**Background**

Offshore contractors inspect and repair seabed equipment from small support ships. They need a work-class remotely operated vehicle (ROV) with a tether management system (TMS). The two go through the waves as one lift on the ship's umbilical. At depth they part, and the vehicle works on a light tether, free of the ship's heave. The builder is a small subsea workshop that makes six systems a year. It has no moulds or dies of its own, and welds by hand in jigs.

**Goals**

- Work at 900 m, up to 100 m from the TMS.
- Pay out and haul in tether at 25 m/min or faster.
- Pull 2 kN ahead and 2 kN vertically at standstill.
- Carry 60 kg of extra equipment.
- Two manipulators, each holding 18 kg at 0.8 m from its shoulder.
- Show the pilot the work site, the view astern and the docking.
- Swim level and 5 to 20 kg light, so that a dead vehicle rises.
- Allow a dead vehicle to be drawn in and docked from the ship, also with its 60 kg aboard.

**Constraints**

- Docked system: at most 2.5 m long, 1.7 m wide and 3.2 m high to the top of the umbilical's termination; at most 1,800 kg in air without extra equipment.
- Lifting loads: three times the weight, through the splash zone.
- The vehicle must not come loose in air, whether power fails or someone gives the release command by mistake.
- The umbilical may lean 12° from the hanging load in any direction without being bent at its end.
- Ship's umbilical: 28 mm, steel-armoured, three phases of 3,000 V at 400 Hz and 10 A, an earth core and four optical fibres.
- Sea water; 30 °C on deck, 2 °C at depth. Electrical enclosures to IP68.

**Design reasoning**

**What the sea and the ship ask**

The splash zone sets the structure. I allow 1,700 kg for the system with its payload; at 3 g that is 50 kN through the umbilical's termination. The vehicle, estimated at 916 kg plus 60 kg of payload, puts 29 kN on its latch.

In the water the problem reverses. A nearly weightless vehicle doesn't pull its tether off a drum, so the winch must feed tether out as well as haul it in.

**A hat above the vehicle**

A garage around the vehicle protects it well. But the vehicle is about 2.2 m long with its arms folded and 1.38 m wide over its beacon. With 100 mm of clearance and 80 mm of frame all round, a garage measures 2.56 × 1.74 m, over both limits. I put the TMS in an octagonal cage on top instead, 1.5 m across and 1.46 m high, and hang the vehicle under it. The pilot docks upward into a cone.

**Carrying 50 kN from one point to eight posts**

Eight tapered channel beams run from a hub to the posts. Each carries 6.25 kN on a 582 mm arm, which bends the 130 mm deep section at the hub with about 95 MPa. Welded 6061 softens to about 110 MPa beside its seams, which leaves little margin, so this spider is stainless 316, laser-cut and bent. The cage below is 6061, sawn and welded. Acetal shims part the two metals and take up the welding error.

A two-axis gimbal lets the umbilical lean. Its milled 316 ring carries 12.5 kN on 68 mm each way from a trunnion, 70 MPa at the bored section. The trunnions load their 30 mm bushes with just under 60 MPa, against a rating of 140.

**A latch that its load keeps shut**

A clamp held by oil pressure lets go when the pressure does. I use three stainless dogs under the head of a lift point. The head rests on flats inboard of the dogs' pivots and must rise 8.4 mm before a dog can swing out. In air each dog carries 3.0 kN on a 39 mm lever, about 120 N m. Its ram gives 1.1 kN on 50 mm, only 55 N m, so a wrong command can't release the vehicle while it hangs steadily. In heave the load can drop below half, and then the rams would win. So all three share one line in the cage's valve pack, and a sprung valve keeps it drained until 3 bar of sea pressure, 30 m down, shifts it. The tank's 0.5 bar then leaves a ram 0.2 N m, against about 1.3 from the dog's spring. On deck a hand pump opens the dogs through a coupling on the pack. Its relief valve is set to 140 bar, so it is no stronger than the ship's command, and its pressure is let off before it is uncoupled. To undock in the water, the winch first lifts the vehicle 11 mm. Springs shut the dogs.

Below the latch, the load passes down a column into a 100 × 150 × 10 mm cross beam. At 3 g, 29 kN over a 1.2 m span bends it with about 62 MPa at the tether's hole.

**Storing the tether without crushing or kinking it**

The bought tether is 26 mm thick and may run on a radius of 200 mm. A drum core near that limit needs three layers for 100 m, and its inside is too small for the tether to turn into its grip. A 700 mm core needs two layers, of 27 and 26 turns, and lets the inner end enter on 230 mm. With two turns left on the drum, 2π × (25 × 363 + 26 × 385.5) mm gives 120 m. A hatch in the core opens onto the grip.

A diamond screw at half the drum's speed, with a lead of 52 mm, lays one tether width per turn. Its carriage rides on a 60 × 10 mm stainless tube. A 4 kN pull, turned through 131°, loads the tube with 7.3 kN and bends it with about 86 MPa.

Over the latch, a driven wheel and a sprung roller keep the tether taut. The wheel's relief valves limit it to 95 N of pull and 135 N of drag, below the nip's 170 N of traction, so it shouldn't skid. Polyethylene horns and a bell mouth hold the 200 mm radius and are replaced as they wear.

**A winch that slips**

The drum uses oil, because a relief valve makes a simple slip clutch and the same pump opens the latch. A 250 cm³ motor drives the drum through 18 and 132 teeth. At 55 bar and 82% efficiency it pulls 3.4 kN on the outer layer; in flight the valve drops this to about 1.3 kN. The 250 N m brake slips at 4.8 kN. The bronze gear ring runs on a stainless pinion with sea water as lubricant, and anodes inside the drum protect its aluminium.

**Thrust in every direction**

I plan on 75 kgf, or 735 N, from each 5 kW thruster. Two facing ahead would give 1.5 kN, too little. Four set at 40° give 2.25 kN ahead and also push sideways and turn the vehicle. Two vertical thrusters fall short in the same way, so there are three.

Each motor drives its propeller directly: 30 N m at 1,600 rpm. Propellers and hollow ducts are printed in PA12, which needs no mould; the ducts' screws clamp through metal sleeves. The housings are turned from 6061 and hard anodised.

**Keeping 1,000 m of water out**

I buy for 1,000 m. Thrusters, transformers and junction boxes are full of oil held slightly above sea pressure, so their walls stay thin. A transformer box's 14.4 litres shrink by about 0.4 litres from deck to depth, against 1.5 litres in store. The vehicle's computer needs a dry pod. Its tube is 180 mm outside and 156 mm at the seal seats; 10 MPa stresses it there with about 80 MPa.

Floats are syntactic foam of 385 kg/m³, routed in two layers of 184 mm. Trim floats at the bow and 50 kg of lead aft balance the arms.

**Arms on cylinders**

The 32 mm cylinders push 11.2 kN and pull 6.8 kN at 140 bar. The shoulder's shortest lever is 53 mm, so it can give 590 N m; I rate it at 400. Holding 18 kg at the full 0.94 m takes 167 N m, besides the arm's own weight, for which 233 N m are left: enough for 50 kg at half that reach. The elbow needs 88 N m for that load and is rated at 350. Check valves hold both joints. Plates are laser-cut 6061, with acetal bushes on stainless pins.

**Leads that move**

Power and fibres cross the drum's shaft through a slip ring. Arm hoses loop behind the turret and round the elbow; the camera head's leads hang in a slack loop behind it. The ship gives √3 × 3 kV × 10 A = 52 kVA, and the two transformers are rated at 51 together.

**Building and opening it**

The cage is welded first and gets its latch, accumulator and compensators. The finished vehicle is docked, and the dogs go in under its head. Then come the cage's other equipment and, from above, level wind, wound drum and spider. For service, sixteen M12 bolts free the spider from the posts. Once the umbilical's core is untied and unplugged, the spider lifts off and opens the way to the drum.

**Check against the brief**

- Depth 900 m and IP68: to be tested in a pressure chamber. The pod's tube holds by calculation, with 80 MPa against a proof stress of about 240, and the bought parts are to be ordered for 1,000 m.
- Sea water, 30 °C on deck and 2 °C at depth: met for the oil, which shrinks by 0.4 of the 1.5 litres in store. Not shown for corrosion and heat: the anodes' life beside stainless and bronze is to be worked out, and so is how long motors and transformers may run in warm air.
- Excursion 100 m: met, 120 m.
- Tether speed 25 m/min: met, almost 30 m/min on the inner layer at 13 rpm.
- Pull of 2 kN: to be tested ahead, and probably missed upward. With every thruster running forwards it would be 2.25 kN ahead and 2.2 kN vertically, but two of the four horizontal thrusters always run backwards through their ducts, and so do all three vertical ones when they pull upward. Upward that takes 91% of their forward thrust, more than ducts like these usually give astern, so the vertical thrusters need stronger motors and drivers, sized from a test and held under the supply's cap. Ahead, the two reversed thrusters must give 78% of their forward thrust; if they give less, the horizontal ones need stronger motors too. Downward, the vehicle's own lift leaves 2.1 kN, also to be tested.
- Payload 60 kg: met only under power, and missed without it. The vertical thrusters must carry some 50 kg of it all the time, which leaves at most 1.7 kN of upward pull, and a dead vehicle with it aboard sinks. It must bring its own floats: 60 / (1.025 − 0.385) = 94 litres of the same foam, 36 kg, for which room must be found above it. At 3 g the latch then carries 30 kN and the cross beam 65 MPa.
- Arms, 18 kg at 0.8 m: met at shoulder and elbow, with a reach of 0.94 m. The load outweighs the vehicle's 10 kg of lift, so the vertical thrusters must carry it and keep the bow up; the jaw's grip on smooth objects is to be tested.
- Views: met for the work site and astern, with cameras on the bow, on the pan-and-tilt head and at the stern, and by its angles for the docking. The cage's cameras look straight down, and lose sight of the lift point before it enters the cone. So one more camera stands on the bow guard, 0.92 m ahead of the lift point and 0.26 m to port, and looks aft and 20° up. The point's tip lies 15° below its axis, and the cone 14° above it when still 0.5 m over the tip; the camera sees 18° either way. Its bracket holds it by the side, so it must be ordered with its insert turned a quarter in the housing; otherwise the picture lies on its side and cuts the lift point's head in half. Whether the cage's lamps light both well enough is to be tested.
- Level and 5 to 20 kg light: to be tested; estimated at 10 kg light.
- Docking a dead vehicle: to be tested. Latch and buffers ask 0.9 kN, and a payload adds up to 0.6. Friction on the fairleads leaves 1.8 kN at a coefficient of 0.2 but only 1.4 at 0.3, which may fall short. With the payload's floats only the 0.9 is left.
- Size: met, about 2.2 × 1.5 × 2.87 m against 2.5 × 1.7 × 3.2 m.
- Mass 1,800 kg: met on estimate, 1,459 kg. The dense foam may add 160 kg, which makes 1,619. The stronger vertical thrusters come on top, so the finished system is to be weighed.
- Lifting at 3 g: to be tested. The members worked out above hold, with at most 95 MPa in 316 that yields at about 205, and 65 MPa in welded 6061 with its 110. Dogs, cage floor, posts and welds are still to be worked out, then proof-loaded with them.
- No release in air: met. While the system hangs steadily the rams are too weak. In heave they could open the dogs if the load on them drops below about half the vehicle's weight, but above 30 m they are drained, and the springs hold the dogs with 1.3 N m against 0.2. The depth at which the valve shifts is to be tested in the pressure chamber.
- Umbilical lean 12°: met, 14° about one axis and 32° about the other.
- Ship's supply: to be tested, with the thrusters capped. All DC loads at once come to 48 kW (79 A at 600 V and 32 A at 24 V), which leaves only some 7% of the 52 kVA for losses and the rectifiers' power factor. At a power factor of 0.95 they draw 51 kVA before losses, so the vehicle's computer holds the seven thrusters together to 55 A of their 65. All loads then come to 42 kW, or 44 kVA, which leaves 15% for losses. Four thrusters ahead take 37 A and the three vertical ones 28, so the cap is felt only when both push hard at once.

Two more weaknesses stay open. The arms have no position sensors and can strike the frame or floats, so the pilot must watch them; slew, shoulder and elbow need sensors, by which the vehicle's computer stops them short. Their folded grippers also stand about 0.15 m ahead of the bow guard, and need a bumper in front, for which the 2.5 m leaves room.

The model below has neither the stronger vertical thrusters nor the payload's floats yet, nor the arms' sensors and bumper, and mustn't be released without them.

design.py (build123d, millimetres) builds the pieces and their assembly, and ends with product, the parts list, where each made piece names the folder of its shop programs. Its other words: bodies: what moves as one, the first standing still; joins: how the copies of a body hold; joints: a tree, each at 0 in the pose drawn; stops: copies that meet at the end of a range; loops: pins that close a linkage; couples: gears, screws, belts and cables; followers: pushed along until they touch; springs: their two ends; cables: drawn only; order: each copy with the way it comes from, and how far; show: about six seconds of the product at work; stands: false if it is held, hung or bolted down; mounted: what a wall, door or bench holds; carries: the load of its use; yearly: how many are made in a year; spec: the ratings, loads, sizes and flows of such a product; drives: what moves each axis; tools: tool points with their payload; balances: it walks, flies, swims or balances. Part 1 of 6:

FILE: design.py
"""Work-class ROV under a top-hat tether management system (TMS). Millimetres and degrees; z up, skids on z = 0, bow toward -x."""

import math
from collections import defaultdict
from contextlib import contextmanager
from functools import cache

from build123d import *


def sin(a):
    return math.sin(math.radians(a))


def cos(a):
    return math.cos(math.radians(a))


def tan(a):
    return math.tan(math.radians(a))


def polar(r, a, about=(0, 0)):
    return (about[0] + r * cos(a), about[1] + r * sin(a))


def ring(r, count, first=0):
    return [polar(r, first + k * 360 / count) for k in range(count)]


def corners(x, y):
    return [(x, y), (-x, y), (-x, -y), (x, -y)]


def pair(x, y=0):
    return [(-x, y), (x, y)]


def bearing_of(x, y):
    return math.degrees(math.atan2(y, x))


# ======================================================================== sizes

# Metric coarse threads: pitch, clearance hole, socket head diameter, hexagon across flats.
PITCH = {3: 0.5, 4: 0.7, 5: 0.8, 6: 1, 8: 1.25, 10: 1.5, 12: 1.75, 16: 2}
CLEAR = {3: 3.4, 4: 4.5, 5: 5.5, 6: 6.6, 8: 9, 10: 11, 12: 13.5, 16: 17.5}
HEAD = {3: 5.5, 4: 7, 5: 8.5, 6: 10, 8: 13, 10: 16, 12: 18, 16: 24}
FLATS = {8: 13, 10: 16, 12: 18, 16: 24}
NUT_H = {8: (6.8, 9.2), 10: (8.4, 11.4), 12: (10.8, 14.4), 16: (14.8, 19.6)}
WASHER_T, TOOTHED_T, SMALL_TOOTHED_T = {5: 1.2, 6: 1.6, 8: 2, 10: 2.5}, 1.6, 1.4
SINK = 2.24  # ISO 10642 head, in diameters
SET_SCREW_L = 10
WELD_GAP, PILOT_PLAY, PIN_PLAY = 0.3, 0.2, 0.8  # a side of a cut piece; on the diameter of a bored seat; along a clipped pin
CLIP = {10: (8, 16, 1), 16: (12, 23, 1.3)}  # pin diameter: DIN 6799 groove, outside, thickness
PIN_TAIL, PIN_WASHER_T = 16, 3  # a thicker pin is stepped down, and has a washer under its clip
PORT_D, PORT_PITCH, PORT_DEPTH, PLUG_L = 20, 1.5, 12, 45  # subsea bulkhead connector, M20 x 1.5
POWER_D, POWER_PITCH, POWER_PLUG_L = 36, 2, 70  # the same for 3 kV and for the 600 V feeders, M36 x 2
BLEED_D, BLEED_PITCH, BLEED_L = 10, 1, 8  # DIN 906 plug

# Cage. Its own x runs along the drum, its y across it.
CAGE_TURN = 20.5
CAGE_Z0, CAGE_Z1 = 1190, 2650
POST_R, POST_W, POST_D, POST_T = 700, 80, 50, 8
POST_ANGLES = [22.5 + 45 * k for k in range(8)]
SIDE_ANGLES = [45 * k for k in range(8)]
POST_BOLTS = (40, 140)  # below the top
STIFFENER_T, STIFFENER_Z = 6, (CAGE_Z0 + 60, CAGE_Z1 - 95)
APOTHEM = 665  # inner face of rims and rails
RIM_T, RIM_H, STRIP_T, STRIP_H, STRIP_SCREWS = 20, 60, 16, 56, (-190, 0, 190)
RAIL_W, RAIL_H, RAIL_Z, RAIL_SIDES = 40, 90, 2035, (0, 45, 135, 180, 225, 315)
HOLED_SIDE, RAIL_HOLE_D, RAIL_HOLES = 180, 20, (-80, -200)
LOW_W, LOW_Z, LOW_SIDES, STAY_L = 25, 1590, (180, 225), 170
FLOOR_T, JOIST_W, JOIST_H, JOIST_R = 10, 50, 70, 150
FLOOR_Z = CAGE_Z0 + FLOOR_T
JOIST_Z = FLOOR_Z + JOIST_H
SHELF_T, SHELF_R, BOX_R = 10, 410, 505
UNIT_FEET, UNIT_BASE = corners(100, 60), (230, 150, 10)  # common foot of pump, valve pack and bottle
BEARER_X, BEARER_W, BEARER_H, GUSSET, GUSSET_T = 475, 60, 70, 115, 6
GUSSET_BOLTS, GUSSET_BOLT_IN, CLEAT_W, CLEAT_T, CLEAT_L = pair(40), 22, 40, 12, 120  # along the rail, and in from it
BEARER_Z = RAIL_Z - RAIL_H + BEARER_H  # its top; a riding turn of tether passes under the hub
BUFFER_SPOTS, BUFFER_D, BUFFER_H = ring(270, 4, 22.5), 75, 63  # the latched vehicle squeezes them by 3
CAGE_COMPENSATORS, COMPENSATOR_SCREWS = [(130, -575), (-540, 0)], pair(30)
CAGE_ANODES, ACCUMULATOR_AT = [polar(590, a) for a in (45, 135, 235)], (-355, 0)
LOOKOUTS = [("Camera", 0, 90), ("Lamp", 0, -90), ("Camera", 90, 90), ("Lamp", 90, -90)]  # side, and offset along it
LOOKOUT_R, LOOKOUT_FOOT, LOOKOUT_H, BRACKET_T, BRACKET_BEND = 560, 85, 90, 4, 6

# Top spider and gimbal
HUB_D, HUB_WALL, HUB_FLANGE_D, HUB_T, HUB_BOLTS = 200, 8, 300, 15, ring(128, 12, 15)
HUB_HOLE_D, HUB_HOLE_DROP = 22, 60
BEAM_W, BEAM_T, BEAM_BEND, BEAM_DEEP, BEAM_SHALLOW = 45, 5, 7, 130, 85
BEAM_HOLES = [(165, 50), (266, 48), (367, 44), (585, 28)]  # radius, diameter
RIBBED_BEAM, BEAM_RIB_R = POST_ANGLES[2], 400
END_T, END_W, END_H, POST_SHIM_T = 15, 60, 170, 3
BEAM_R0, BEAM_R1 = HUB_D / 2, POST_R - POST_SHIM_T - END_T
TIE_X, TIE_W, TIE_H = 465, 35, 80
HUB_Z = CAGE_Z1 + 2 * HUB_T
GIMBAL_RISE, GIMBAL_WALL, GIMBAL_H, GIMBAL_X, GIMBAL_Y, GIMBAL_GAP, LUG_TOP = 44, 20, 64, 78, 67, 2.5, 34
GIMBAL_ROLL, GIMBAL_PITCH = 14.3, 32.3  # to where ring and socket meet
TRUNNION_D, TRUNNION_NOSE, TRUNNION_HEAD, TRUNNION_HEAD_T, TRUNNION_SCREWS = 30, 16, 60, 6, ring(23, 4, 45)
GIMBAL_BUSH_D, GIMBAL_BUSH_L, GIMBAL_BUSH_LIP = 34, 14, 2
SOCKET_R, SOCKET_NECK, SOCKET_LOW, SOCKET_TOP, SOCKET_CONE = 50, 32, -30, 75, (23, 15)
SOCKET_FLAT = GIMBAL_Y - GIMBAL_WALL - GIMBAL_GAP
BOND_ON_SOCKET, BOND_ON_FLANGE, BOND_DEPTH = (31.5, 0), (83, 0), 8.5  # screws of the earth strap, on their undersides
UMBILICAL_D, UMBILICAL_L, BOOT_L = 28, 300, 70

# Drum and its drive
TETHER_D, WRAPS, CORE_D, CORE_T = 26, 27, 700, 5
TETHER_BEND = 200  # its least running radius
TAIL_D = 14  # behind each grip the stripped cores go on in an oil-filled tail, which bends to R50
FAIRLEAD_R = TETHER_BEND - TETHER_D / 2  # of every face that it slides on
DRUM_Y, PILLOW_H, PILLOW_BOLTS, PILLOW_FOOT = 125, 70, 92, 25  # UCP212
DRUM_Z = BEARER_Z + PILLOW_H
DRUM_HALF = WRAPS * TETHER_D / 2
DRUM_SPEED = 78  # degrees a second
FIRST_R = (CORE_D + TETHER_D) / 2
PACK_R = FIRST_R + 22.5  # middle of the outer of two nested layers
FLANGE_D, FLANGE_BORE, FLANGE_T, FLOOD_D, DISC_T = 860, 170, 30, 80, 15
FLANGE_SCREWS, SHAFT_SCREWS, FLOOD_HOLES = ring(290, 8, 22.5), ring(55, 6), ring(175, 6, 30)
JOURNAL_D, SHAFT_BORE, SHAFT_SPIGOT, SHAFT_FLANGE_T, SHAFT_SHOULDER, SHAFT_END = 60, 32, 80, 15, 398, 527
MODULE, GEAR_TEETH, PINION_TEETH, GEAR_W, PINION_W, GEAR_BORE, BACKLASH = 5, 132, 18, 40, 38, 540, 0.5
GEAR_SINK_D, GEAR_SINK, SLEEVE_SEAT = 18, 12, 3  # counterbores in the ring for its screws, and in ring and discs for the sleeves
# The tether's inner end. It runs from its grip on an arc of LEAD_IN_R, and meets the first layer at the left flange, LEAD_IN from straight down.
LEAD_IN, LEAD_IN_R, ANCHOR_RISE, ANCHOR_T, POT_L, DRUM_ANODE = 235, 230, 35, 20, 120, polar(275, 135)
ANCHOR_AT, LEAD_IN_Z = (FIRST_R - LEAD_IN_R, -LEAD_IN_R, DISC_T + ANCHOR_RISE - DRUM_HALF), DISC_T + TETHER_D / 2 - DRUM_HALF
HATCH_ARC, HATCH_PLAY, NOTCH_ARC, NOTCH_W, LEDGE_ARC, LEDGE_T, HATCH_SCREWS = 80, 0.03, 36, 56, 10, 12, range(-280, 281, 80)  # arcs and play in degrees
CORE_DRAIN_D, CORE_DRAINS = 12, [(360 - LEAD_IN + 45 * k, z) for k in range(-2, 4) for z in (-300, 0, 300)]  # angle from the core's edge, and place along it
MESH_ANGLE = 7 * 360 / GEAR_TEETH  # from straight down
PINION_AT = polar(MODULE * (GEAR_TEETH + PINION_TEETH) / 2, 270 - MESH_ANGLE, (DRUM_Y, DRUM_Z))
PINION_HUB, MOTOR_SHAFT, MOTOR_PILOT, MOTOR_BOLTS, MOTOR_PLATE_T = 14, 32, 82.5, pair(53), 15  # SAE A flange
SLIP_RING_X, SLIP_RING_L, SLIP_RING_FEET = 535, 110, corners(35, 70)
CHAIN_X, CHAIN_PITCH, CHAIN_HALF, SPROCKET_TEETH = 405, 9.525, 3.2, (28, 56)  # ISO 06B
KEY_W, KEY_H, KEY_L, KEY_SEAT, KEY_X = 10, 8, 22, 5, CHAIN_X + 9  # DIN 6885
TENSIONER_AT, RIDER_AT, RIDER_R = (-75, BEARER_Z - BEARER_H / 2), (-150, 2038), 25

# Level wind
SCREW_AT, SCREW_D, SCREW_JOURNAL, LEAD = (-363, RAIL_Z), 38, 25, 2 * TETHER_D
ROD_AT, ROD_D, ROD_WALL, ROD_BOSS = (-335, 1915), 60, 10, 46
TRAVERSE = DRUM_HALF - TETHER_D / 2
# The first layer runs from the left flange to the right one and the second back, so the carriage stands where the last of the wound turns ends.
WOUND, DEAD_WRAPS = 2 * WRAPS - 1, 2
CARRIAGE_X = DRUM_HALF - (WOUND - WRAPS) * TETHER_D
EXCURSION = round(2 * math.pi * ((WRAPS - DEAD_WRAPS) * FIRST_R + (WOUND - WRAPS) * PACK_R), -2)
WINDER_T, WINDER_SHIM_T, WINDER_BOLTS, WINDER_BUSH_D, BUSH_LIP = 12, 2, [(y, BEARER_Z - BEARER_H / 2) for y in (-325, -255)], 32, 3
WINDER_X = BEARER_X - BEARER_W / 2 - WINDER_SHIM_T - WINDER_T
CHUTE_AT, CHUTE_R, CHUTE_GAP, CHEEK_T, CHUTE_IN, CHUTE_OUT, CHUTE_NOSE = (-335, 1950), TETHER_BEND, 35, 8, 129, 260, 260
CHUTE_RIM, CHUTE_HALF = CHUTE_R + 33, CHUTE_GAP / 2 + CHEEK_T
SLIDER_D, SLIDER_BORE, SLIDER_L = 80, 70, 104
ROLLER_D = 40
ROLLER_SPOTS = [polar(CHUTE_R - (TETHER_D + ROLLER_D) / 2, 134 + 17 * k) for k in range(8)]
HORN_TURN, HORN_T, HORN_PLATE_T, HORN_SCREWS, WEB_L = 54, 40, 10, [(25, 28), (25, 62), (100, 60)], 85  # the tether leaves at 51 degrees at most
NUT_AT, SLIDER_AT = [(y - CHUTE_AT[0], z - CHUTE_AT[1]) for y, z in (SCREW_AT, ROD_AT)]
NUT_D, NUT_SCREWS = 60, ring(38, 3, 90)

# Latch
SEAT_T, LATCH_T, THROAT_D, CONE_D, CONE_RIM_D, CONE_H, CONE_RIM_H = 15, 10, 136, 280, 400, 125, 43
LATCH_Z = JOIST_Z + SEAT_T
LATCH_SCREWS, CONE_SCREWS = [polar(215, a) for a in (0, 45, 135, 180, 225, 315)], ring(112, 4, 45)
DOG_ANGLES, DOG_R, DOG_RISE, DOG_BOSS, DOG_T, DOG_OPEN = (30, 150, 270), 88, 22, 17, 20, 29
DOG_TIP, DOG_CORNER, DOG_TOE = 55, 39, 45  # from the pivot: up to the flat that carries the head, in to that flat's end, in to the toe
DOG_Z, LATCH_H, UNLOCK_LIFT = LATCH_Z + LATCH_T + DOG_RISE, 125, 11
TAIL_L, TAIL_LOW, TAIL_TOP, SPRING_X, SPRING_SEAT, SPRING_D, SPRING_WIRE, SENSOR_AT = 66, 30, 48, 36, 34, 18, 2, (55, 39)
RAM_X, RAM_D, RAM_STROKE, RAM_SCREWS = 50, 10, 20, [(0, -33), (0, 33)]
SPRING_SPOTS = [polar(DOG_R + SPRING_X, a) for a in DOG_ANGLES]
LATCH_TOP = LATCH_Z + LATCH_T + LATCH_H
GUIDE_D, GUIDE_Z, GUIDE_PLAY, GUIDE_LEAD, GUIDE_SLOT_W, GUIDE_SLOT_H, LANDING_D = 165, DOG_Z + DOG_TIP + 2, 0.5, 5, 24, 14, 100  # play on a side

# Feed unit and bell mouth on the latch. Places are in the cage's y and z, from the nip.
NIP_Z, FEED_ROOT, FEED_D, FEED_SHAFT, FEED_PILOT, FEED_SCREWS = 1515, 36, 90, 16, 30, pair(32)
FEED_AT, FEED_LOW, FEED_HIGH = (-TETHER_D / 2 - FEED_ROOT, 0), LATCH_TOP + LATCH_T - NIP_Z, 48
FEED_RATIO, FEED_LEAD, ARCH_W, ARCH_TOP = PACK_R / FEED_ROOT, 1.1, 44, -40  # turns to one of the drum; it would run a tenth faster if it were free
PINCH_AT, PINCH_PIVOT, PINCH_T, PINCH_W = ((TETHER_D + ROLLER_D) / 2 - 1, 0), (36, -36), 6, CHUTE_GAP - 1
PINCH_SEAT, PINCH_BRIDGE_T, PINCH_SPRING_D, PINCH_SPRING_WIRE = (88, 4), 10, 28, 4.5
MOUTH_Z, MOUTH_R, MOUTH_SCREWS, MOUTH_SINK_D, MOUTH_SEAT = NIP_Z + FEED_HIGH + LATCH_T, 195, [*pair(78), *pair(65, 42)], 27, 40

# Transformer box
BOX_W, BOX_L, BOX_H, BOX_T, BOX_BEND, BOX_FACE_T, BOX_BASE_T, BOX_FLANGE_T = 260, 320, 270, 6, 9, 12, 15, 12
BOX_EDGE, WINDOW_SHEET, WINDOW_T, WINDOW_PLAY, BEZEL_T, LID_SLEEVE_D = 28, 25, 20, 2, 5, 10  # the window's rim is faced from the sheet down to WINDOW_T
GASKET_W, GASKET_T, GASKET_IN, GROOVE_W, GROOVE_DEPTH = 6, 4, 25, 9.5, 3  # it lies on the outer flank, 25 from the edge; 25% of squeeze, 84% of fill
BOX_FEET, TRANSFORMER_FEET = corners(115, 205), corners(60, 130)
BOX_PORTS, BOX_OIL_PORT, BOX_DRAIN = [(0, 205), (-95, 205), (95, 205), (0, 110)], (85, 60), (-130, 16)  # across, and above the base
BOX_VENT, VENT_SCREW_L = (92, -122), 20  # in a corner of the window
EARTH_INSIDE, EARTH_OUTSIDE, EARTH_FRAME, EARTH_H = (-98, -132), (-30, -200), (30, -238), 20
LID_SCREWS = [*corners(143, 173), *corners(143, 86.5), *pair(143), *corners(48, 173)]

# Vehicle frame
TUBE, TUBE_T, FRAME_Y, SKID_H = 60, 4, 630, 40
BOW_X, FRONT_X, STERN_X = -1030, -660, 890  # stations of the cross tubes
SOLE_Z, SOLE_T, DECK_Z, DECK_T = SKID_H + TUBE, 10, 750, 12
SOLE_TOP = SOLE_Z + SOLE_T
SKID_BOLTS = (-950, -340, 270, 800)
COLUMN, COLUMN_T, LIFT_BEAM_H, CAP_W, CAP_T, LIFT_SCREWS, LIFT_BORE = 100, 10, 150, 240, 20, ring(90, 8, 22.5), 32
GRIP_SCREWS, GRIP_L, GRIP_NOSE = [(0, -45), (0, 45)], 110, 30
LIFT_STEM, LIFT_NECK, LIFT_HEAD, LIFT_SPIGOT, LIFT_MOUTH, LIFT_TOP = 45, 48, 65, 35, 48, 1400  # radii, and the height of the tip
LIFT_SLOTS, LIFT_SLOT_W, LIFT_SLOT_L, LIFT_SLOT_CORNER, LIFT_COLLAR_Z, LIFT_COLLAR_H = 6, 24, 50, 4.5, 1302, 50
COLLAR_R, TOE_PLAY = THROAT_D / 2 - 1, 2
STIFFENER_R, STIFFENER_ROOT, STIFFENER_SEAT = 22, 1270, 30
STIFFENER_TIP = NIP_Z - 34 - UNLOCK_LIFT  # with the vehicle hauled up to its landing, it ends 34 under the nip

# Floats and guard
FLOAT_Z0, FLOAT_Z1, FLOAT_Y, FLOAT_GAP, FLOAT_EDGE = DECK_Z + DECK_T, 1130, 660, 65, 12
FLOAT_H = (FLOAT_Z1 - FLOAT_Z0) / 2  # an upper and a lower block
BAY_X0, BAY_X1, BAY_Y, WELL_R, COLUMN_ROOM = -390, -35, 290, 200, 130
TAIL_X, TAIL_CREASE, TAIL_DROP, NOSE_X, NOSE_CREASE, NOSE_DROP, CHIN_X = 950, 700, 45, -880, -690, 35, -730
CREASE_R, CHIN_RISE = 100, 164
LEDGE_Z, RECESS_D, RECESS_Z, TIE_HOLE = 1085, 60, 1060, 20
AFT_TIES = [(845, 165), (845, 575), (150, 400)]
FENDER, FENDER_Y, FENDER_X0, FENDER_X1, FENDER_BOLTS = 50, 637, -690, 710, (-620, -450, 100, 620)
SPINE_Y, SPINE_W, SPINE_H, SPINE_END, SPINE_TIES = 180, 60, 50, -400, (-600, -440)
GUARD_W, GUARD_H, GUARD_T, GUARD_Z, GUARD_Y, GUARD_X, GUARD_X2, GUARD_CORNER = 55, 35, 5, 1205, 582, -1072, -918, 30
GUARD_KNEE, GUARD_END, GUARD_TIE = -780, -575, -600
BAR_LAMPS, BAR_CAMERA, DOCKING_TILT = (-430, -150, 150, 430), -290, 20
FRONT_BOLTS, RUNG_BOLTS, SIDE_BOLTS = (-340, 495), (-345, 345), (-965, -870)  # spare fixings for more equipment; the docking camera has the rung's first
BEACON_X, BEACON_D, BEACON_Z0, BEACON_Z1, BEACON_CLAMPS, BEACON_T = -850, 80, 900, 1230, (980, 1110), 6
EYE_D, EYE_BOSS = 70, 45  # lamps and cameras: body, and mounting face from the axis

CAN_D, CAN_BORE, CAN_L, CAN_FLANGE, CAN_SPIGOT, CAN_SCREWS, HOOD_BORE, HOOD_L = 135, 115, 190, 10, 14, ring(62.5, 3, 60), 80, 62
BALL_BORE, BALL_D, BALL_W, BALL_Z, BALL_RING, BALL_SHOULDER = 25, 47, 12, -9, 32, 36  # 6005
BALL_FLOAT = 1  # behind the rear bearing, where the warm shaft grows
CIRCLIP_GROOVE, CIRCLIP_T = 49.5, 1.75  # DIN 472
NOSE_L, NOSE_D, SEAL_BORE, SEAL_D, SEAL_W, PROP_BORE = 52, 84, 22, 40, 7, 20
STATOR_Z, STATOR_L, STATOR_BORE, ROTOR_SEAT = -160, 130, 76, 30
PROP_D, PROP_PITCH, BLADES, PROP_Z0, PROP_Z1, PROP_PIN_Z, DUCT_RING_T = 246, 250, 5, 56, 112, 62, 8
PROP_Z, DRIVE_PIN_D, DRIVE_PIN_L, DUCT_SCREWS = 85, 8, 50, [(-x, y) for x, y in CAN_SCREWS]
SADDLE_W, SADDLE_Z, SADDLE_FOOT, SADDLE_GAP = 40, -80, 175, 1.5
SADDLE_FEET, SADDLE_PADS = 58, pair(25, -150)
VECTOR_ANGLE, VECTOR_X, VECTOR_Y = 40, (-425, 490), (480, 440)  # they hang from the deck, level with the centre of mass
LIFT_X, LIFT_Y, WELL_X = -215, 470, 590

# Pod, camera head and other equipment of the vehicle
POD_D, POD_SEAT, POD_L, POD_CAP_T, POD_SPIGOT, POD_X, POD_FOOT = 180, 156, 560, 25, 25, -80, 120
POD_SCREWS, POD_PORTS, POD_SADDLES, POD_FEET = ring(84, 4, 45), [(0, 3), (56, 3), (28, 52), (-56, 3), (-28, 52)], (-160, -460), 85
TRAY_W, TRAY_L, TRAY_T, TRAY_BEND, TRAY_Y, TRAY_SCREWS = 124, 480, 3, 4, -45, pair(34, -22)  # its edges ride on the bore
BOARD_W, BOARD_L, BOARD_T, BOARD_AT, BOARD_HOLES, STANDOFF_L = 90, 120, 1.6, 140, corners(40, 55), 10
MODULES, MODULE_SCREWS = {"Computer": 280, "Multiplexer": 410}, pair(30)
ROV_BOX_X, ROV_PUMP, ROV_VALVES = 300, (40, 330), (40, -330)
ROV_COMPENSATORS, ROV_ANODES = [(130, 520), (130, -520), (740, 235), (740, -235)], [(-930, 540), (-930, -540), (790, 370), (790, -370)]
# Floats under the bow and lead in the stern balance the arms: the vehicle swims level and 10 kg light
TRIM_FLOAT, TRIM_FLOAT_AT, TRIM_FLOAT_SCREWS = (265, 400, 145), (-495, 360), [(-40, -140), (-40, 140)]  # two on each side, one on the other
TRIM_WEIGHT, TRIM_WEIGHTS = (90, 160, 62), [(845, 505), (750, 505), (845, -505), (750, -505), (655, -505)]
ALTIMETER_AT, DEPTH_AT = (-280, 190), (-280, -190)  # clear of every jet
JUNCTIONS, JUNCTION_FEET = [(400, 450), (400, -450)], corners(125, 55)
AFT_EYES = {"Camera": (815, 50), "Lamp": (815, -50)}
PAN_X, ROTATOR_L, ROTATOR_FEET, ROTATOR_SCREWS, YOKE_T, YOKE_BEND = -770, 110, ring(47, 4, 45), pair(18), 6, 9
TILT_DROP, YOKE_Y, CARRIER_DROP, CARRIER_EYES = 95, -50, 82, [("Lamp", 30), ("Camera", 105), ("Lamp", 180)]
HEAD_LOOP = [(350, 420), (350, 550), (270, 570)]  # corners of the leads' slack for pan and tilt together: behind the pan axis, and height

# Arms. In an arm's own plane x reaches forward and y is up.
ARM_X, ARM_Y, SLEW_STOW, SLEW_H, SLEW_FEET, TURRET_SCREWS, ARM_BASE_T = -860, 400, 40, 102, ring(68, 4, 45), corners(25, 46), 12
SHOULDER_H, SHOULDER_STOW, SHOULDER_RANGE, ELBOW_STOW, ELBOW_RANGE = 86, 55, [-60, 26], -125, [-7, 87]
BOOM_L, BOOM_T, BOOM_GAP, BOOM_SPACERS = 500, 10, 59.4, [(170, 5), (270, 10)]
LIFT_FOOT, LIFT_EYE, ELBOW_EYE, ELBOW_LEVER = (70, -60), (330, -55), (185, 75), (-84, 11)
ARM_CHEEK_T, ARM_CHEEK_GAP, ARM_PIN, ARM_BUSH_D, FOREARM_L = 15, 26, 20, 25, 220
WRIST_L, WRIST_SCREWS, YOKE_SCREWS, JAW_BASE_T = 140, corners(20, 38), corners(15, 35), 10
JAW_PIVOT, JAW_TAIL, JAW_LOBE, JAW_OPEN, JAW_L, JAW_T = (35, 32), 20.5, 12, 40, 130, 20
SLEW_LOOP_R, SLEW_LOOP_Z, SHOULDER_LOOP, ELBOW_LOOP = 170, 120, (-135, 75), (BOOM_L + 110, 0)  # corners of the hoses' slack

# ======================================================================== modelling helpers

AL, SHEET_AL, STEEL, POM = "aluminium 6061-T6", "aluminium 5052-H32", "stainless steel 316", "acetal (POM)"
BARE, BRIGHT, BLACK, DARK, YELLOW = "aluminium", "stainless steel", "#24252b paint", "#303236 paint", "#e6c010 paint"
GREY, ANODISED = "#4c4846 paint", "#303236 anodised aluminium"
ON_FLOOR = (Align.CENTER, Align.CENTER, Align.MIN)
HANGING = (Align.CENTER, Align.CENTER, Align.MAX)
PIECES = {}


def made(material, finish, **words):
    """Lists make_<piece> as a piece that the shop makes."""
    def listed(function):
        folder = function.__name__.removeprefix("make_")
        PIECES[folder.replace("_", " ").capitalize()] = {"folder": folder, "material": material, "finish": finish, **words}
        return cache(function)
    return listed


def bought(name, finish, grams=None, **words):
    """Lists make_<piece> as a unit that is bought."""
    def listed(function):
        piece = function.__name__.removeprefix("make_").replace("_", " ").capitalize()
        PIECES[piece] = {"bought": name, "finish": finish, **({"grams": grams} if grams else {}), **words}
        return cache(function)
    return listed


def face(origin, normal, x_dir=None):
    """A plane with its z along the normal."""
    return Plane(origin, x_dir=x_dir or ((0, 1, 0) if normal[0] else (1, 0, 0)), z_dir=normal)


def level(z, up=1):
    """The plane at height z, looking up or down; looking down, its y is turned round."""
    return face((0, 0, z), (0, 0, up))


def threads(d, spots, depth, on, male=False, pitch=None):
    """Threads that start on a plane and run against its normal."""
    return [{"male": male, "d": d, "pitch": pitch or PITCH[d], "from": list(on.from_local_coords((*s, 0))), "to": list(on.from_local_coords((*s, -depth)))} for s in spots]


def at_spots(spots, on):
    return [on.location * Pos(*spot) for spot in spots]


def drill(d, spots, depth, on):
    """Plain holes that start on a plane and run against its normal."""
    with Locations(*at_spots(spots, on)):
        Cylinder(d / 2, depth, align=HANGING, mode=Mode.SUBTRACT)


def tap_blind(d, spots, depth, on, pitch=None):
    """Blind threads, with the tap drill three pitches deeper and its point."""
    pitch = pitch or PITCH[d]
    core, end = d - pitch, depth + 3 * pitch
    drill(d, spots, depth, on)
    drill(core, spots, end, on)
    with Locations(*at_spots(spots, on.offset(-end))):
        Cone(0, core / 2, core / 2 / tan(59), align=HANGING, mode=Mode.SUBTRACT)


def countersink(d, spots, depth, on):
    """Clearance holes for ISO 10642 screws."""
    drill(CLEAR[d], spots, depth, on)
    with Locations(*at_spots(spots, on)):
        Cone(CLEAR[d] / 2, SINK * d / 2, (SINK * d - CLEAR[d]) / 2, align=HANGING, mode=Mode.SUBTRACT)


def round_boss(d, spots, height, on):
    with Locations(*at_spots(spots, on)):
        Cylinder(d / 2, height, align=ON_FLOOR)


def block(x, y, z, mode=Mode.ADD):
    """A box between pairs of coordinates."""
    with Locations((sum(x) / 2, sum(y) / 2, sum(z) / 2)):
        Box(abs(x[1] - x[0]), abs(y[1] - y[0]), abs(z[1] - z[0]), mode=mode)


def circles(d, spots, mode=Mode.SUBTRACT):
    with Locations(*spots):
        Circle(d / 2, mode=mode)


def windows(w, h, r, spots):
    with Locations(*spots):
        RectangleRounded(w, h, r, mode=Mode.SUBTRACT)


def outline(points, on=Plane.XY):
    """A sketch through corners (x, y) or (x, y, radius)."""
    area = sum(a[0] * b[1] - b[0] * a[1] for a, b in zip(points, [*points[1:], points[0]]))
    with BuildSketch() as flat:
        Polygon(*[p[:2] for p in points[::1 if area > 0 else -1]], align=None)
        for p in points:
            if len(p) > 2:
                fillet(flat.vertices().sort_by_distance((*p[:2], 0))[0], p[2])
    return on * flat.sketch


def belted(lobes):
    """The outline that a belt takes round circles (x, y, radius), listed anticlockwise; one with a negative radius presses on its back."""
    runs = []
    for a, b in zip(lobes, [*lobes[1:], lobes[0]]):
        out = bearing_of(b[0] - a[0], b[1] - a[1]) - math.degrees(math.acos((a[2] - b[2]) / math.dist(a[:2], b[:2])))
        runs.append((polar(a[2], out, a), polar(b[2], out, b), out))
    with BuildSketch() as flat:
        with BuildLine():
            for run, following, lobe in zip(runs, [*runs[1:], runs[0]], [*lobes[1:], lobes[0]]):
                Line(run[0], run[1])
                ThreePointArc(run[1], polar(lobe[2], run[2] + ((following[2] - run[2]) % 360 - 360 * (lobe[2] < 0)) / 2, lobe), following[0])
        make_face()
    return flat.sketch


def spin(profile):
    """Revolves corners (r, z) or (r, z, radius) about z."""
    revolve(outline(profile, Plane.XZ), Axis.Z)


def stock(kind, w, h, length, wall=0, r=0, start=(0, 0), end=(0, 0)):
    """A length of stock section along x, centred; start and end are (mitre, bevel). A channel has its back on z = 0."""
    return {"kind": kind, "w": w, "h": h, "length": length, "wall": wall, "r": r, "start": start, "end": end}


def saw(bar):
    w, h, wall = bar["w"], bar["h"], bar["wall"]
    with BuildSketch() as section:
        if bar["kind"] in ("round", "tube"):
            Circle(w / 2)
            if wall:
                Circle(w / 2 - wall, mode=Mode.SUBTRACT)
        elif bar["kind"] == "channel":
            Rectangle(w, h, align=(Align.CENTER, Align.MIN))
            with Locations((0, wall)):
                Rectangle(w - 2 * wall, h, align=(Align.CENTER, Align.MIN), mode=Mode.SUBTRACT)
        else:
            RectangleRounded(w, h, bar["r"]) if bar["r"] else Rectangle(w, h)
            if wall:
                Rectangle(w - 2 * wall, h - 2 * wall, mode=Mode.SUBTRACT)
    extrude(Plane.YZ * section.sketch, amount=bar["length"] / 2 + w + h, both=True)
    for side, (mitre, bevel) in ((-1, bar["start"]), (1, bar["end"])):
        split(bisect_by=Plane((side * bar["length"] / 2, 0, 0), z_dir=(-side, side * tan(mitre), side * tan(bevel))), keep=Keep.TOP)


def angle_section(a, b, t, r):
    """A bent angle with its outer corner on the origin and legs a along x and b along y."""
    return [(0, 0, r + t), (a, 0), (a, t), (t, t, r), (t, b), (0, b)]


def gear_outline(teeth):
    """Involute teeth of 20 degrees, the first on +x."""
    pitch_r = MODULE * teeth / 2
    base, root, tip = pitch_r * cos(20), pitch_r - 1.25 * MODULE, pitch_r + MODULE
    involute = lambda r: math.degrees(math.sqrt(max(r * r / base**2 - 1, 0)) - math.acos(min(base / r, 1)))
    half = lambda r: math.degrees((math.pi * MODULE / 2 - BACKLASH) / 2 / pitch_r) + involute(pitch_r) - involute(r)
    low, blend = max(base, root), MODULE / 2 * (base > root)  # the hob's tip rounds a pinion's roots
    spread = math.degrees(blend / root)
    with BuildLine() as tooth:
        for side in (-1, 1):
            ThreePointArc(*[polar(r, side * half(r)) for r in (low, (low + tip) / 2, tip)])
            if blend:
                Line(polar(root + blend, side * half(low)), polar(low, side * half(low)))
                ThreePointArc(*[polar(root + blend * (1 - sin(a)), side * (half(low) + spread * (1 - cos(a)))) for a in (0, 45, 90)])
        ThreePointArc(polar(tip, -half(tip)), (tip, 0), polar(tip, half(tip)))
        ThreePointArc(polar(root, half(low) + spread), polar(root, 180 / teeth), polar(root, 360 / teeth - half(low) - spread))
    with BuildSketch() as flat:
        make_face([edge.rotate(Axis.Z, 360 * k / teeth) for k in range(teeth) for edge in tooth.edges()])
    return flat.sketch


def keyed(d, key, past, z0, z1, mode=Mode.ADD):
    """A shaft or bore along z with a DIN 6885 key or keyway toward +x."""
    with Locations((0, 0, z0)):
        Cylinder(d / 2, z1 - z0, align=ON_FLOOR, mode=mode)
    block((0, past), (-key / 2, key / 2), (z0, z1), mode)


# ======================================================================== standard parts


@cache
def make_screw(d, length):
    """ISO 4762."""
    with BuildPart() as part:
        Cylinder(d / 2, length, align=HANGING)
        Cylinder(HEAD[d] / 2, d, align=ON_FLOOR)
        with BuildSketch(Plane.XY.offset(d)):
            RegularPolygon(0.4 * d, 6, major_radius=False)
        extrude(amount=-0.55 * d, mode=Mode.SUBTRACT)
    return part.part


@cache
def make_bolt(d, length):
    """ISO 4017."""
    with BuildPart() as part:
        Cylinder(d / 2, length, align=HANGING)
        with BuildSketch():
            RegularPolygon(FLATS[d] / 2, 6, major_radius=False)
        extrude(amount=0.625 * d)
    return part.part


@cache
def make_sunk_screw(d, length):
    """ISO 10642."""
    with BuildPart() as part:
        spin([(0, 0), (SINK * d / 2, 0), (d / 2, (1 - SINK) * d / 2), (d / 2, -length), (0, -length)])
        with BuildSketch():
            RegularPolygon(0.3 * d, 6, major_radius=False)
        extrude(amount=-0.44 * d, mode=Mode.SUBTRACT)
    return part.part


@cache
def make_nut(d):
    """ISO 7040."""
    with BuildPart() as part:
        with BuildSketch():
            RegularPolygon(FLATS[d] / 2, 6, major_radius=False)
        extrude(amount=NUT_H[d][0])
        Cylinder(0.45 * FLATS[d], NUT_H[d][1], align=ON_FLOOR)
        Hole(d / 2)
    return part.part


@cache
def make_washer(d):
    """ISO 7093."""
    with BuildPart() as part:
        Cylinder(1.5 * d, WASHER_T[d], align=ON_FLOOR)
        Hole(d / 2 + 0.25)
    return part.part


@cache
def make_rod(d, length):
    """Threaded rod."""
    with BuildPart() as part:
        Cylinder(d / 2, length, align=HANGING)
    return part.part


@bought(f"ISO4026 M6x{SET_SCREW_L}", BRIGHT, material=STEEL)
def make_set_screw():
    with BuildPart() as part:
        Cylinder(3, SET_SCREW_L, align=HANGING)
        with BuildSketch():
            RegularPolygon(1.5, 6, major_radius=False)
        extrude(amount=-3.5, mode=Mode.SUBTRACT)
    return part.part


def rim(r, z):
    """The plane that touches a hub of radius r on its +x side, at height z."""
    return face((r, 0, z), (1, 0, 0))


def set_screw_thread(bore, d, z):
    return threads(6, [(0, 0)], (d - bore) / 2, rim(d / 2, z))


@cache
def make_clip(pin):
    """DIN 6799."""
    groove, outside, t = CLIP[pin]
    with BuildPart() as part:
        with BuildSketch():
            Circle(outside / 2)
            Circle(groove / 2, mode=Mode.SUBTRACT)
            Rectangle(outside, 0.85 * groove, align=(Align.MIN, Align.CENTER), mode=Mode.SUBTRACT)
        extrude(amount=t)
    return part.part


@cache
def make_o_ring(bore):
    """Cord of 3."""
    with BuildPart() as part:
        Torus(bore / 2 + 1.5, 1.5)
    return part.part


def split_ring(bore, d, t):
    with BuildPart() as part:
        Cylinder(d / 2, t, align=ON_FLOOR)
        Hole(bore / 2)
        block((0, d), (-4, 4), (0, t), Mode.SUBTRACT)
    return part.part


def o_ring_groove(seat, z):
    """Corners of the groove for a cord of 3 in a spigot that enters a bore of diameter seat, going up in z: 20% of squeeze."""
    r = seat / 2
    return [(r - 0.04, z - 1.8), (r - 2.4, z - 1.8), (r - 2.4, z + 1.8), (r - 0.04, z + 1.8)]


def clevis_pin(d, grip):
    """A headed pin with its shank down from z = 0, and the groove for its clip."""
    r, tail, (groove, _, t) = d / 2 - 0.04, min(d, PIN_TAIL) / 2 - 0.04, CLIP[min(d, PIN_TAIL)]
    step = [(r, 1 - grip), (r - 0.6, 0.4 - grip), (tail, 0.4 - grip)] if d > PIN_TAIL else []
    z = -grip - PIN_PLAY - PIN_WASHER_T * (d > PIN_TAIL)
    end = z - t - 3
    spin([(0, 4), (r + 2.5, 4), (r + 3, 3.5), (r + 3, 0), (r, 0), *step, (tail, z), (groove / 2, z), (groove / 2, z - t - 0.05), (tail, z - t - 0.05), (tail, end + 0.8), (tail - 0.8, end), (0, end)])


def flanged_bush(bore, d, length, lip, groove=(), fit=0.08):
    """Its lip stands on z = 0, its body goes down, larger by fit than its hole. groove: diameter, and the heights of its flanks."""
    r = (d + fit) / 2
    recess = [(r, groove[1]), (groove[0] / 2, groove[1]), (groove[0] / 2, groove[2]), (r, groove[2])] if groove else []
    spin([(bore / 2 + 0.3, lip), (r + 4, lip), (r + 4, 0), (r, 0), *recess, (r, 0.8 - length), (r - 0.4, -length), (bore / 2, -length), (bore / 2, lip - 0.3)])


PORT_THREAD, STUD_L = threads(PORT_D, [(0, 0)], PORT_DEPTH, level(0), True, PORT_PITCH), 30
PLUG = [(12, 8), (12, 12), (16, 12), (16, 34), (14, PLUG_L)]


def bulkhead_fitting(side, bore=0, thread=PORT_D, flats=30):
    """side: corners of what stands on its hexagon."""
    with BuildPart() as part:
        Cylinder(thread / 2, PORT_DEPTH, align=HANGING)
        with BuildSketch():
            RegularPolygon(flats / 2, 6, major_radius=False)
        extrude(amount=8)
        spin([(0, 8), *side, (0, side[-1][1])])
        if bore:
            Hole(bore / 2)
    return part.part


@bought("subsea bulkhead connector M20x1.5 with face seal, keyed plug and locking sleeve; inserts for 24 V 20 A, signals and fibre", "black plastic", 120, material=STEEL, threads=PORT_THREAD)
def make_connector():
    return bulkhead_fitting(PLUG)


@bought("subsea power bulkhead connector M36x2 with face seal, keyed plug and locking sleeve; inserts for 3 x 3 kV 10 A with earth and 4 fibres, or 600 V 60 A", "black plastic", 550, material=STEEL,
        threads=threads(POWER_D, [(0, 0)], PORT_DEPTH, level(0), True, POWER_PITCH))
def make_power_connector():
    return bulkhead_fitting([(22, 8), (22, 14), (28, 14), (28, 48), (20, POWER_PLUG_L)], thread=POWER_D, flats=50)


@bought("subsea pressure relief valve M20x1.5 with face seal and vacuum test port, 1000 m", BRIGHT, 70, material=STEEL, threads=PORT_THREAD)
def make_vent_valve():
    return bulkhead_fitting([(11, 8), (11, 16)])


@bought("stainless taper plug DIN 906 M10x1, with thread sealant", BRIGHT, 4, material=STEEL, threads=threads(BLEED_D, [(0, 0)], BLEED_L, level(0), True, BLEED_PITCH))
def make_bleed_plug():
    with BuildPart() as part:
        Cylinder(BLEED_D / 2, BLEED_L, align=HANGING)
        with BuildSketch():
            RegularPolygon(2.5, 6, major_radius=False)
        extrude(amount=-4, mode=Mode.SUBTRACT)
    return part.part


@bought("serrated stainless contact washer M8, DIN 6798 A", BRIGHT, 1, material=STEEL)
def make_toothed_washer():
    return sleeve(8.4, 15, TOOTHED_T)


@bought("serrated stainless contact washer M6, DIN 6798 A", BRIGHT, 1, material=STEEL)
def make_small_toothed_washer():
    return sleeve(6.4, 11, SMALL_TOOTHED_T)


@bought("stainless bleed screw M10 with parallel thread, hexagon head and captive NBR face seal", BRIGHT, 25, material=STEEL, threads=threads(10, [(0, 0)], VENT_SCREW_L, level(0), True))
def make_vent_screw():
    with BuildPart() as part:
        add(make_bolt(10, VENT_SCREW_L))
        Cylinder(11, 2.5, align=ON_FLOOR)
    return part.part


@bought("oil-through subsea bulkhead connector M20x1.5 with face seal, keyed plug and locking sleeve, for oil-filled leads, 600 V 20 A", "black plastic", 120, material=STEEL, threads=PORT_THREAD)
def make_hose_connector():
    return bulkhead_fitting(PLUG)


@bought("stainless hose stud M20x1.5 with bonded seal and hose clip", BRIGHT, 80, material=STEEL, threads=PORT_THREAD)
def make_hose_stud():
    return bulkhead_fitting([(8, 8), (8, STUD_L)], 6)


@bought("zinc disc anode 100 x 25", "zinc", 1300, material="zinc")
def make_anode():
    with BuildPart() as part:
        spin([(CLEAR[10] / 2, 0), (50, 0), (45, 25, 8), (14, 25), (14, 10), (CLEAR[10] / 2, 10)])
    return part.part


EYE_FACE = level(0)


def eye(front, back):
    """A lamp or camera looking along +x, hanging from its mounting face on z = 0."""
    with BuildPart() as part:
        axis = face((0, 0, -EYE_BOSS), (1, 0, 0))
        round_boss(EYE_D - 10, [(0, 0)], front + back, axis.offset(-back))
        round_boss(EYE_D, [(0, 0)], 22, axis.offset(front - 22))
        drill(EYE_D - 16, [(0, 0)], 4, axis.offset(front))
        round_boss(24, [(0, 0)], 20, axis.offset(-back - 20))
        block((-14, 14), (-12, 12), (-20, 0))
        drill(8, [(0, 0)], 16, EYE_FACE)
    return part.part


LAMP_BACK, CAMERA_BACK = 75, 95


@bought("subsea LED lamp 24 V 23 W, 1000 m, with window and plug", DARK, 600, material=AL, threads=threads(8, [(0, 0)], 16, EYE_FACE))
def make_lamp():
    return eye(40, LAMP_BACK - 20)


@bought("subsea HD colour camera 24 V 6 W, 1000 m, view of 60 x 36 degrees in water, with window and plug", BRIGHT, 900, material=STEEL, threads=threads(8, [(0, 0)], 16, EYE_FACE))
def make_camera():
    return eye(55, CAMERA_BACK - 20)


COMPENSATOR_H = 350


@bought("oil pressure compensator 2 litres 0.5 bar, with spring, nitrile diaphragm, level sensor and steel thread inserts", "#26272b plastic", 4500, material=POM, threads=threads(8, COMPENSATOR_SCREWS, 20, level(0, -1)))
def make_compensator():
    with BuildPart() as part:
        spin([(0, 0), (55, 0), (55, 270), (75, 270), (75, 300), (56, 304), (56, COMPENSATOR_H - 8), (22, COMPENSATOR_H - 8), (22, COMPENSATOR_H), (0, COMPENSATOR_H)])
        round_boss(18, ring(42, 8), 8, level(COMPENSATOR_H - 8))
        round_boss(9, ring(67, 12), 8, level(298))
        drill(8, COMPENSATOR_SCREWS, 20, level(0, -1))
    return part.part


ACCUMULATOR_H = 230


@bought("diaphragm accumulator 1.4 litres 210 bar, on a foot with pressure filter", "#b4a48c paint", 7500, material=STEEL, threads=threads(8, COMPENSATOR_SCREWS, 20, level(0, -1)))
def make_accumulator():
    with BuildPart() as part:
        spin([(0, 0), (45, 0), (45, 40), (75, 55, 45), (75, ACCUMULATOR_H - 25, 60), (14, ACCUMULATOR_H - 20), (14, ACCUMULATOR_H), (0, ACCUMULATOR_H)])
        round_boss(156, [(0, 0)], 14, level(118))
        drill(8, COMPENSATOR_SCREWS, 20, level(0, -1))
    return part.part


def unit_base():
    Box(*UNIT_BASE, align=ON_FLOOR)
    drill(CLEAR[8], UNIT_FEET, UNIT_BASE[2], level(UNIT_BASE[2]))


PUMP_Z, PUMP_HALF = 110, 210


@bought("oil-filled subsea hydraulic power unit, brushless 600 V DC motor 3.7 kW with built-in soft-start driver and 24 V run input, power-limited variable pump to 140 bar and 28 l/min, filter and relief valve", DARK, 38000, material=AL)
def make_power_unit():
    with BuildPart() as part:
        unit_base()
        block((-80, 80), (-45, 45), (0, 50))
        axis = face((0, 0, PUMP_Z), (1, 0, 0))
        round_boss(160, [(0, 0)], 160, axis.offset(-80))
        round_boss(100, [(0, 0)], 2 * PUMP_HALF, axis.offset(-PUMP_HALF))
        round_boss(170, [(0, 0)], 60, axis.offset(-180))
        round_boss(140, [(0, 0)], 40, axis.offset(120))
    return part.part


VALVES_H, VALVE_PORTS = 150, [(x, y) for x in (-60, -20, 20, 60) for y in (-35, 35)]


VALVE_PACK = "oil-filled subsea valve pack, 24 V solenoid valves with pilot-operated checks and proportional cross-line reliefs, 10 to 140 bar; single-acting ports drain to tank without power"


def valve_pack():
    with BuildPart() as part:
        unit_base()
        block((-85, 85), (-70, 70), (0, VALVES_H - 15))
        block((-88, 88), (-73, 73), (VALVES_H - 25, VALVES_H - 15))
        round_boss(20, VALVE_PORTS, 15, level(VALVES_H - 15))
    return part.part


@bought(VALVE_PACK, BARE, 14000, material=AL)
def make_valve_pack():
    return valve_pack()


@bought(f"{VALVE_PACK}; its three latch ports share one line, which a sprung valve keeps drained until 3 bar of sea pressure shifts it, with shuttle valve and coupling for a hand pump of 140 bar", BARE, 14000, material=AL)
def make_cage_valve_pack():
    return valve_pack()


# ======================================================================== cage


def side_length(apothem):
    """Length of a bar between two posts, at that distance from the axis."""
    return 2 * (apothem * tan(22.5) - POST_W / 2 / cos(22.5))


MITRED = {"start": (-22.5, 0), "end": (22.5, 0)}
CORNER_POST = stock("channel", POST_W, POST_D, CAGE_Z1 - CAGE_Z0, POST_T)
RIM_BAR = stock("rect", RIM_T, RIM_H, side_length(APOTHEM + RIM_T / 2), **MITRED)
RUBBING_STRIP = stock("rect", STRIP_T, STRIP_H, 476, r=5)
MIDDLE_RAIL = stock("box", RAIL_W, RAIL_H, side_length(APOTHEM + RAIL_W / 2), 4, **MITRED)
LOW_RAIL = stock("box", LOW_W, LOW_W, side_length(APOTHEM + LOW_W / 2), 3, **MITRED)
RAIL_UPRIGHT = stock("box", LOW_W, LOW_W, LOW_Z - LOW_W - CAGE_Z0 - RIM_H, 3)
RAIL_STAY = stock("box", LOW_W, LOW_W, STAY_L, 3)
FLOOR_JOIST = stock("box", JOIST_W, JOIST_H, POST_R - JOIST_R, 6)
DRUM_BEARER = stock("box", BEARER_W, BEARER_H, 2 * (APOTHEM * math.sqrt(2) - BEARER_X), 6, start=(45, 0), end=(-45, 0))
CROSS_TIE = stock("box", TIE_W, TIE_H, 2 * (TIE_X * tan(22.5) - BEAM_W / 2 / cos(22.5)), 4, **MITRED)
HUB_TUBE = stock("tube", HUB_D, HUB_D, BEAM_DEEP, HUB_WALL)
VENT = 8  # every closed section floods and drains


def vent(bar, spots=((0, 0),)):
    drill(VENT, spots, bar["wall"], level(-bar["h"] / 2, -1))


@made(AL, BARE)
def make_corner_post():
    with BuildPart() as part:
        saw(CORNER_POST)
        drill(CLEAR[12], [(CORNER_POST["length"] / 2 - down, 0) for down in POST_BOLTS], POST_T, level(POST_T))
    return part.part


@made(AL, BARE)
def make_post_stiffener():
    with BuildPart() as part:
        with BuildSketch():
            Rectangle(POST_D - POST_T - 4, POST_W - 2 * (POST_T + WELD_GAP), align=(Align.MIN, Align.CENTER))
        extrude(amount=STIFFENER_T)
    return part.part

@made(AL, BARE)
def make_rim_bar():
    with BuildPart() as part:
        saw(RIM_BAR)
        drill(8, [(x, 0) for x in STRIP_SCREWS], RIM_T, face((0, RIM_T / 2, 0), (0, 1, 0)))
    return part.part


@made("HDPE", "#26282e plastic")
def make_rubbing_strip():
    with BuildPart() as part:
        saw(RUBBING_STRIP)
        countersink(8, [(x, 0) for x in STRIP_SCREWS], STRIP_T, face((0, STRIP_T / 2, 0), (0, 1, 0)))
    return part.part


@made(AL, BARE)
def make_middle_rail():
    with BuildPart() as part:
        saw(MIDDLE_RAIL)
        drill(VENT, pair(150), RAIL_H, level(RAIL_H / 2))
    return part.part


@made(AL, BARE)
def make_holed_rail():
    with BuildPart() as part:
        saw(MIDDLE_RAIL)
        drill(RAIL_HOLE_D, [(x, 0) for x in RAIL_HOLES], RAIL_H, level(RAIL_H / 2))
    return part.part


@made(AL, BARE)
def make_low_rail():
    with BuildPart() as part:
        saw(LOW_RAIL)
        vent(LOW_RAIL, pair(150))
    return part.part


@made(AL, BARE)
def make_rail_upright():
    with BuildPart() as part:
        saw(RAIL_UPRIGHT)
        vent(RAIL_UPRIGHT, pair(120))
    return part.part


@made(AL, BARE)
def make_rail_stay():
    with BuildPart() as part:
        saw(RAIL_STAY)
    return part.part


@made(AL, GREY)
def make_floor_joist():
    with BuildPart() as part:
        saw(FLOOR_JOIST)
    return part.part


def lookout_spot(side, along, inward=0):
    return polar(along, side + 90, polar(LOOKOUT_R - inward, side))


@made(AL, GREY)
def make_cage_floor():
    notch = (POST_R * cos(22.5) - APOTHEM) / -sin(22.5)
    with BuildPart() as part:
        with BuildSketch():
            add(outline([polar(side * notch, a + 90, polar(POST_R, a)) for a in POST_ANGLES for side in (-1, 1)]))
            Circle(CONE_D / 2 + 1, mode=Mode.SUBTRACT)
            circles(24, [*ring(235, 8), *[polar(625, a + off) for a in SIDE_ANGLES for off in (-17, 17)]])
            circles(EYE_D, [lookout_spot(side, along) for _, side, along in LOOKOUTS])
        extrude(amount=FLOOR_T)
        top = level(FLOOR_T)
        drill(10, BUFFER_SPOTS + CAGE_ANODES, FLOOR_T, top)
        drill(8, [lookout_spot(side, along, LOOKOUT_FOOT) for _, side, along in LOOKOUTS], FLOOR_T, top)
        drill(CLEAR[8], [(x + dx, y + dy) for x, y in (*CAGE_COMPENSATORS, ACCUMULATOR_AT) for dx, dy in COMPENSATOR_SCREWS], FLOOR_T, top)
    return part.part


@made(AL, GREY)
def make_latch_seat():
    with BuildPart() as part:
        with BuildSketch():
            Circle(240)
            Circle(THROAT_D / 2 + 2, mode=Mode.SUBTRACT)  # the tether touches only the cone
        extrude(amount=SEAT_T)
        drill(12, LATCH_SCREWS, SEAT_T, level(SEAT_T))
        countersink(8, CONE_SCREWS, SEAT_T, level(SEAT_T))
        drill(CLEAR[8], SPRING_SPOTS, SEAT_T, level(SEAT_T))
    return part.part


@made(AL, GREY)
def make_unit_shelf():
    with BuildPart() as part:
        with BuildSketch():
            RectangleRounded(420, 160, 10)
            windows(130, 80, 20, [(0, 0)])
        extrude(amount=SHELF_T)
        drill(8, UNIT_FEET, SHELF_T, level(SHELF_T))
    return part.part


@made(AL, GREY)
def make_box_shelf():
    with BuildPart() as part:
        with BuildSketch():
            RectangleRounded(290, 510, 20)
            windows(170, 220, 30, [(0, 0)])
        extrude(amount=SHELF_T)
        drill(8, BOX_FEET, SHELF_T, level(SHELF_T))
    return part.part


# Welded into box sections where a bolt passes through them
SHORT_SLEEVE, LONG_SLEEVE, SLEEVE_PLAY = stock("tube", 20, 20, BEARER_W, 4), stock("tube", 25, 25, BEARER_H, 3.5), 0.25


@made(AL, BARE)
def make_short_sleeve():
    with BuildPart() as part:
        saw(SHORT_SLEEVE)
    return part.part


@made(AL, BARE)
def make_long_sleeve():
    with BuildPart() as part:
        saw(LONG_SLEEVE)
    return part.part


BEARER_BOLTS = {-1: WINDER_BOLTS, 1: [*WINDER_BOLTS, TENSIONER_AT]}


def drum_bearer(hand):
    """Its +y side faces outward, so x runs against the cage's y on the right (hand 1) and with it on the left."""
    with BuildPart() as part:
        saw(DRUM_BEARER)
        drill(LONG_SLEEVE["w"] + SLEEVE_PLAY, [(-hand * (DRUM_Y + dy), 0) for dy in (-PILLOW_BOLTS, PILLOW_BOLTS)], BEARER_H, level(BEARER_H / 2))
        drill(SHORT_SLEEVE["w"] + SLEEVE_PLAY, [(-hand * y, 0) for y, _ in BEARER_BOLTS[hand]], BEARER_W, face((0, -BEARER_W / 2, 0), (0, -1, 0)))
        vent(DRUM_BEARER, pair(160))
    return part.part


@made(AL, BARE)
def make_left_bearer():
    return drum_bearer(-1)


@made(AL, BARE)
def make_right_bearer():
    return drum_bearer(1)


GUSSET_CLEAT, GUSSET_REACH = stock("rect", CLEAT_W, CLEAT_T, CLEAT_L, start=(-45, 0), end=(45, 0)), GUSSET * cos(45)
GUSSET_SPOTS = [polar(along, -45, polar(GUSSET_REACH - GUSSET_BOLT_IN, 45)) for along, _ in GUSSET_BOLTS]


@made(AL, BARE)
def make_gusset_cleat():
    """Welded to the rail, it takes the gusset's two bolts"""
    with BuildPart() as part:
        saw(GUSSET_CLEAT)
        drill(10, moved(GUSSET_BOLTS, (0, CLEAT_W / 2 - GUSSET_BOLT_IN)), CLEAT_T, level(CLEAT_T / 2))
    return part.part


@made(AL, BARE)
def make_bearer_gusset():
    with BuildPart() as part:
        extrude(outline([(0, 0), (GUSSET - 6, 0), (GUSSET - 6, 6), (6, GUSSET - 6), (0, GUSSET - 6)]), amount=GUSSET_T)
        drill(CLEAR[10], GUSSET_SPOTS, GUSSET_T, level(GUSSET_T))
    return part.part


@made(AL, BARE)
def make_motor_plate():
    top = BEARER_Z - 15 - PINION_AT[1]
    with BuildPart() as part:
        with BuildSketch():
            add(outline([(-85, -70, 30), (85, -70, 30), (120, top, 8), (-120, top, 8)]))
            Circle((MOTOR_PILOT + PILOT_PLAY) / 2, mode=Mode.SUBTRACT)
            circles(70, [(0, 125)])
        extrude(amount=MOTOR_PLATE_T)
        drill(12, MOTOR_BOLTS, MOTOR_PLATE_T, level(MOTOR_PLATE_T))
    return part.part


SLIP_SHELF_X0 = BEARER_X + BEARER_W / 2


@made(AL, BARE)
def make_slip_ring_shelf():
    middle = SLIP_RING_X + SLIP_RING_L / 2
    with BuildPart() as part:
        block((SLIP_SHELF_X0 - middle, APOTHEM - middle), (-90, 90), (0, SHELF_T))
        drill(8, SLIP_RING_FEET, SHELF_T, level(SHELF_T))
    return part.part


@made(SHEET_AL, BARE)
def make_lookout_bracket():
    """Foot along x, leg up z; the lamp or camera is on the leg's outer face."""
    with BuildPart() as part:
        extrude(outline(angle_section(LOOKOUT_FOOT - EYE_BOSS + 18, LOOKOUT_H + 18, BRACKET_T, BRACKET_BEND), Plane.XZ), amount=18, both=True)
        drill(CLEAR[8], [(LOOKOUT_FOOT - EYE_BOSS, 0)], BRACKET_T, level(BRACKET_T))
        drill(CLEAR[8], [(0, LOOKOUT_H)], BRACKET_T, face((BRACKET_T, 0, 0), (1, 0, 0)))
    return part.part


@bought("hollow rubber spring 75 x 63 with M10 stud, 10 N/mm for 15 mm, rising to 1 kN at 25 mm", "black rubber", 170, material="rubber", threads=threads(10, [(0, 0)], FLOOR_T, level(0), True))
def make_buffer():
    with BuildPart() as part:
        spin([(0, -FLOOR_T), (5, -FLOOR_T), (5, 0), (BUFFER_D / 2, 0), (BUFFER_D / 2, BUFFER_H, 4), (29, BUFFER_H), (29, 12), (0, 12)])
    return part.part


BOTTLE_Z, BOTTLE_HALF = 90, 180


@bought("subsea telemetry bottle 1000 m: fibre multiplexer, valve and lamp outputs 24 V, payout counter and limit, insulation monitor", BARE, 11000, material=AL)
def make_telemetry_bottle():
    with BuildPart() as part:
        unit_base()
        block((-80, 80), (-35, 35), (0, 50))
        axis = face((0, 0, BOTTLE_Z), (1, 0, 0))
        round_boss(100, [(0, 0)], 2 * BOTTLE_HALF, axis.offset(-BOTTLE_HALF))
        for x in (-BOTTLE_HALF, BOTTLE_HALF - 30):
            round_boss(130, [(0, 0)], 30, axis.offset(x))
    return part.part
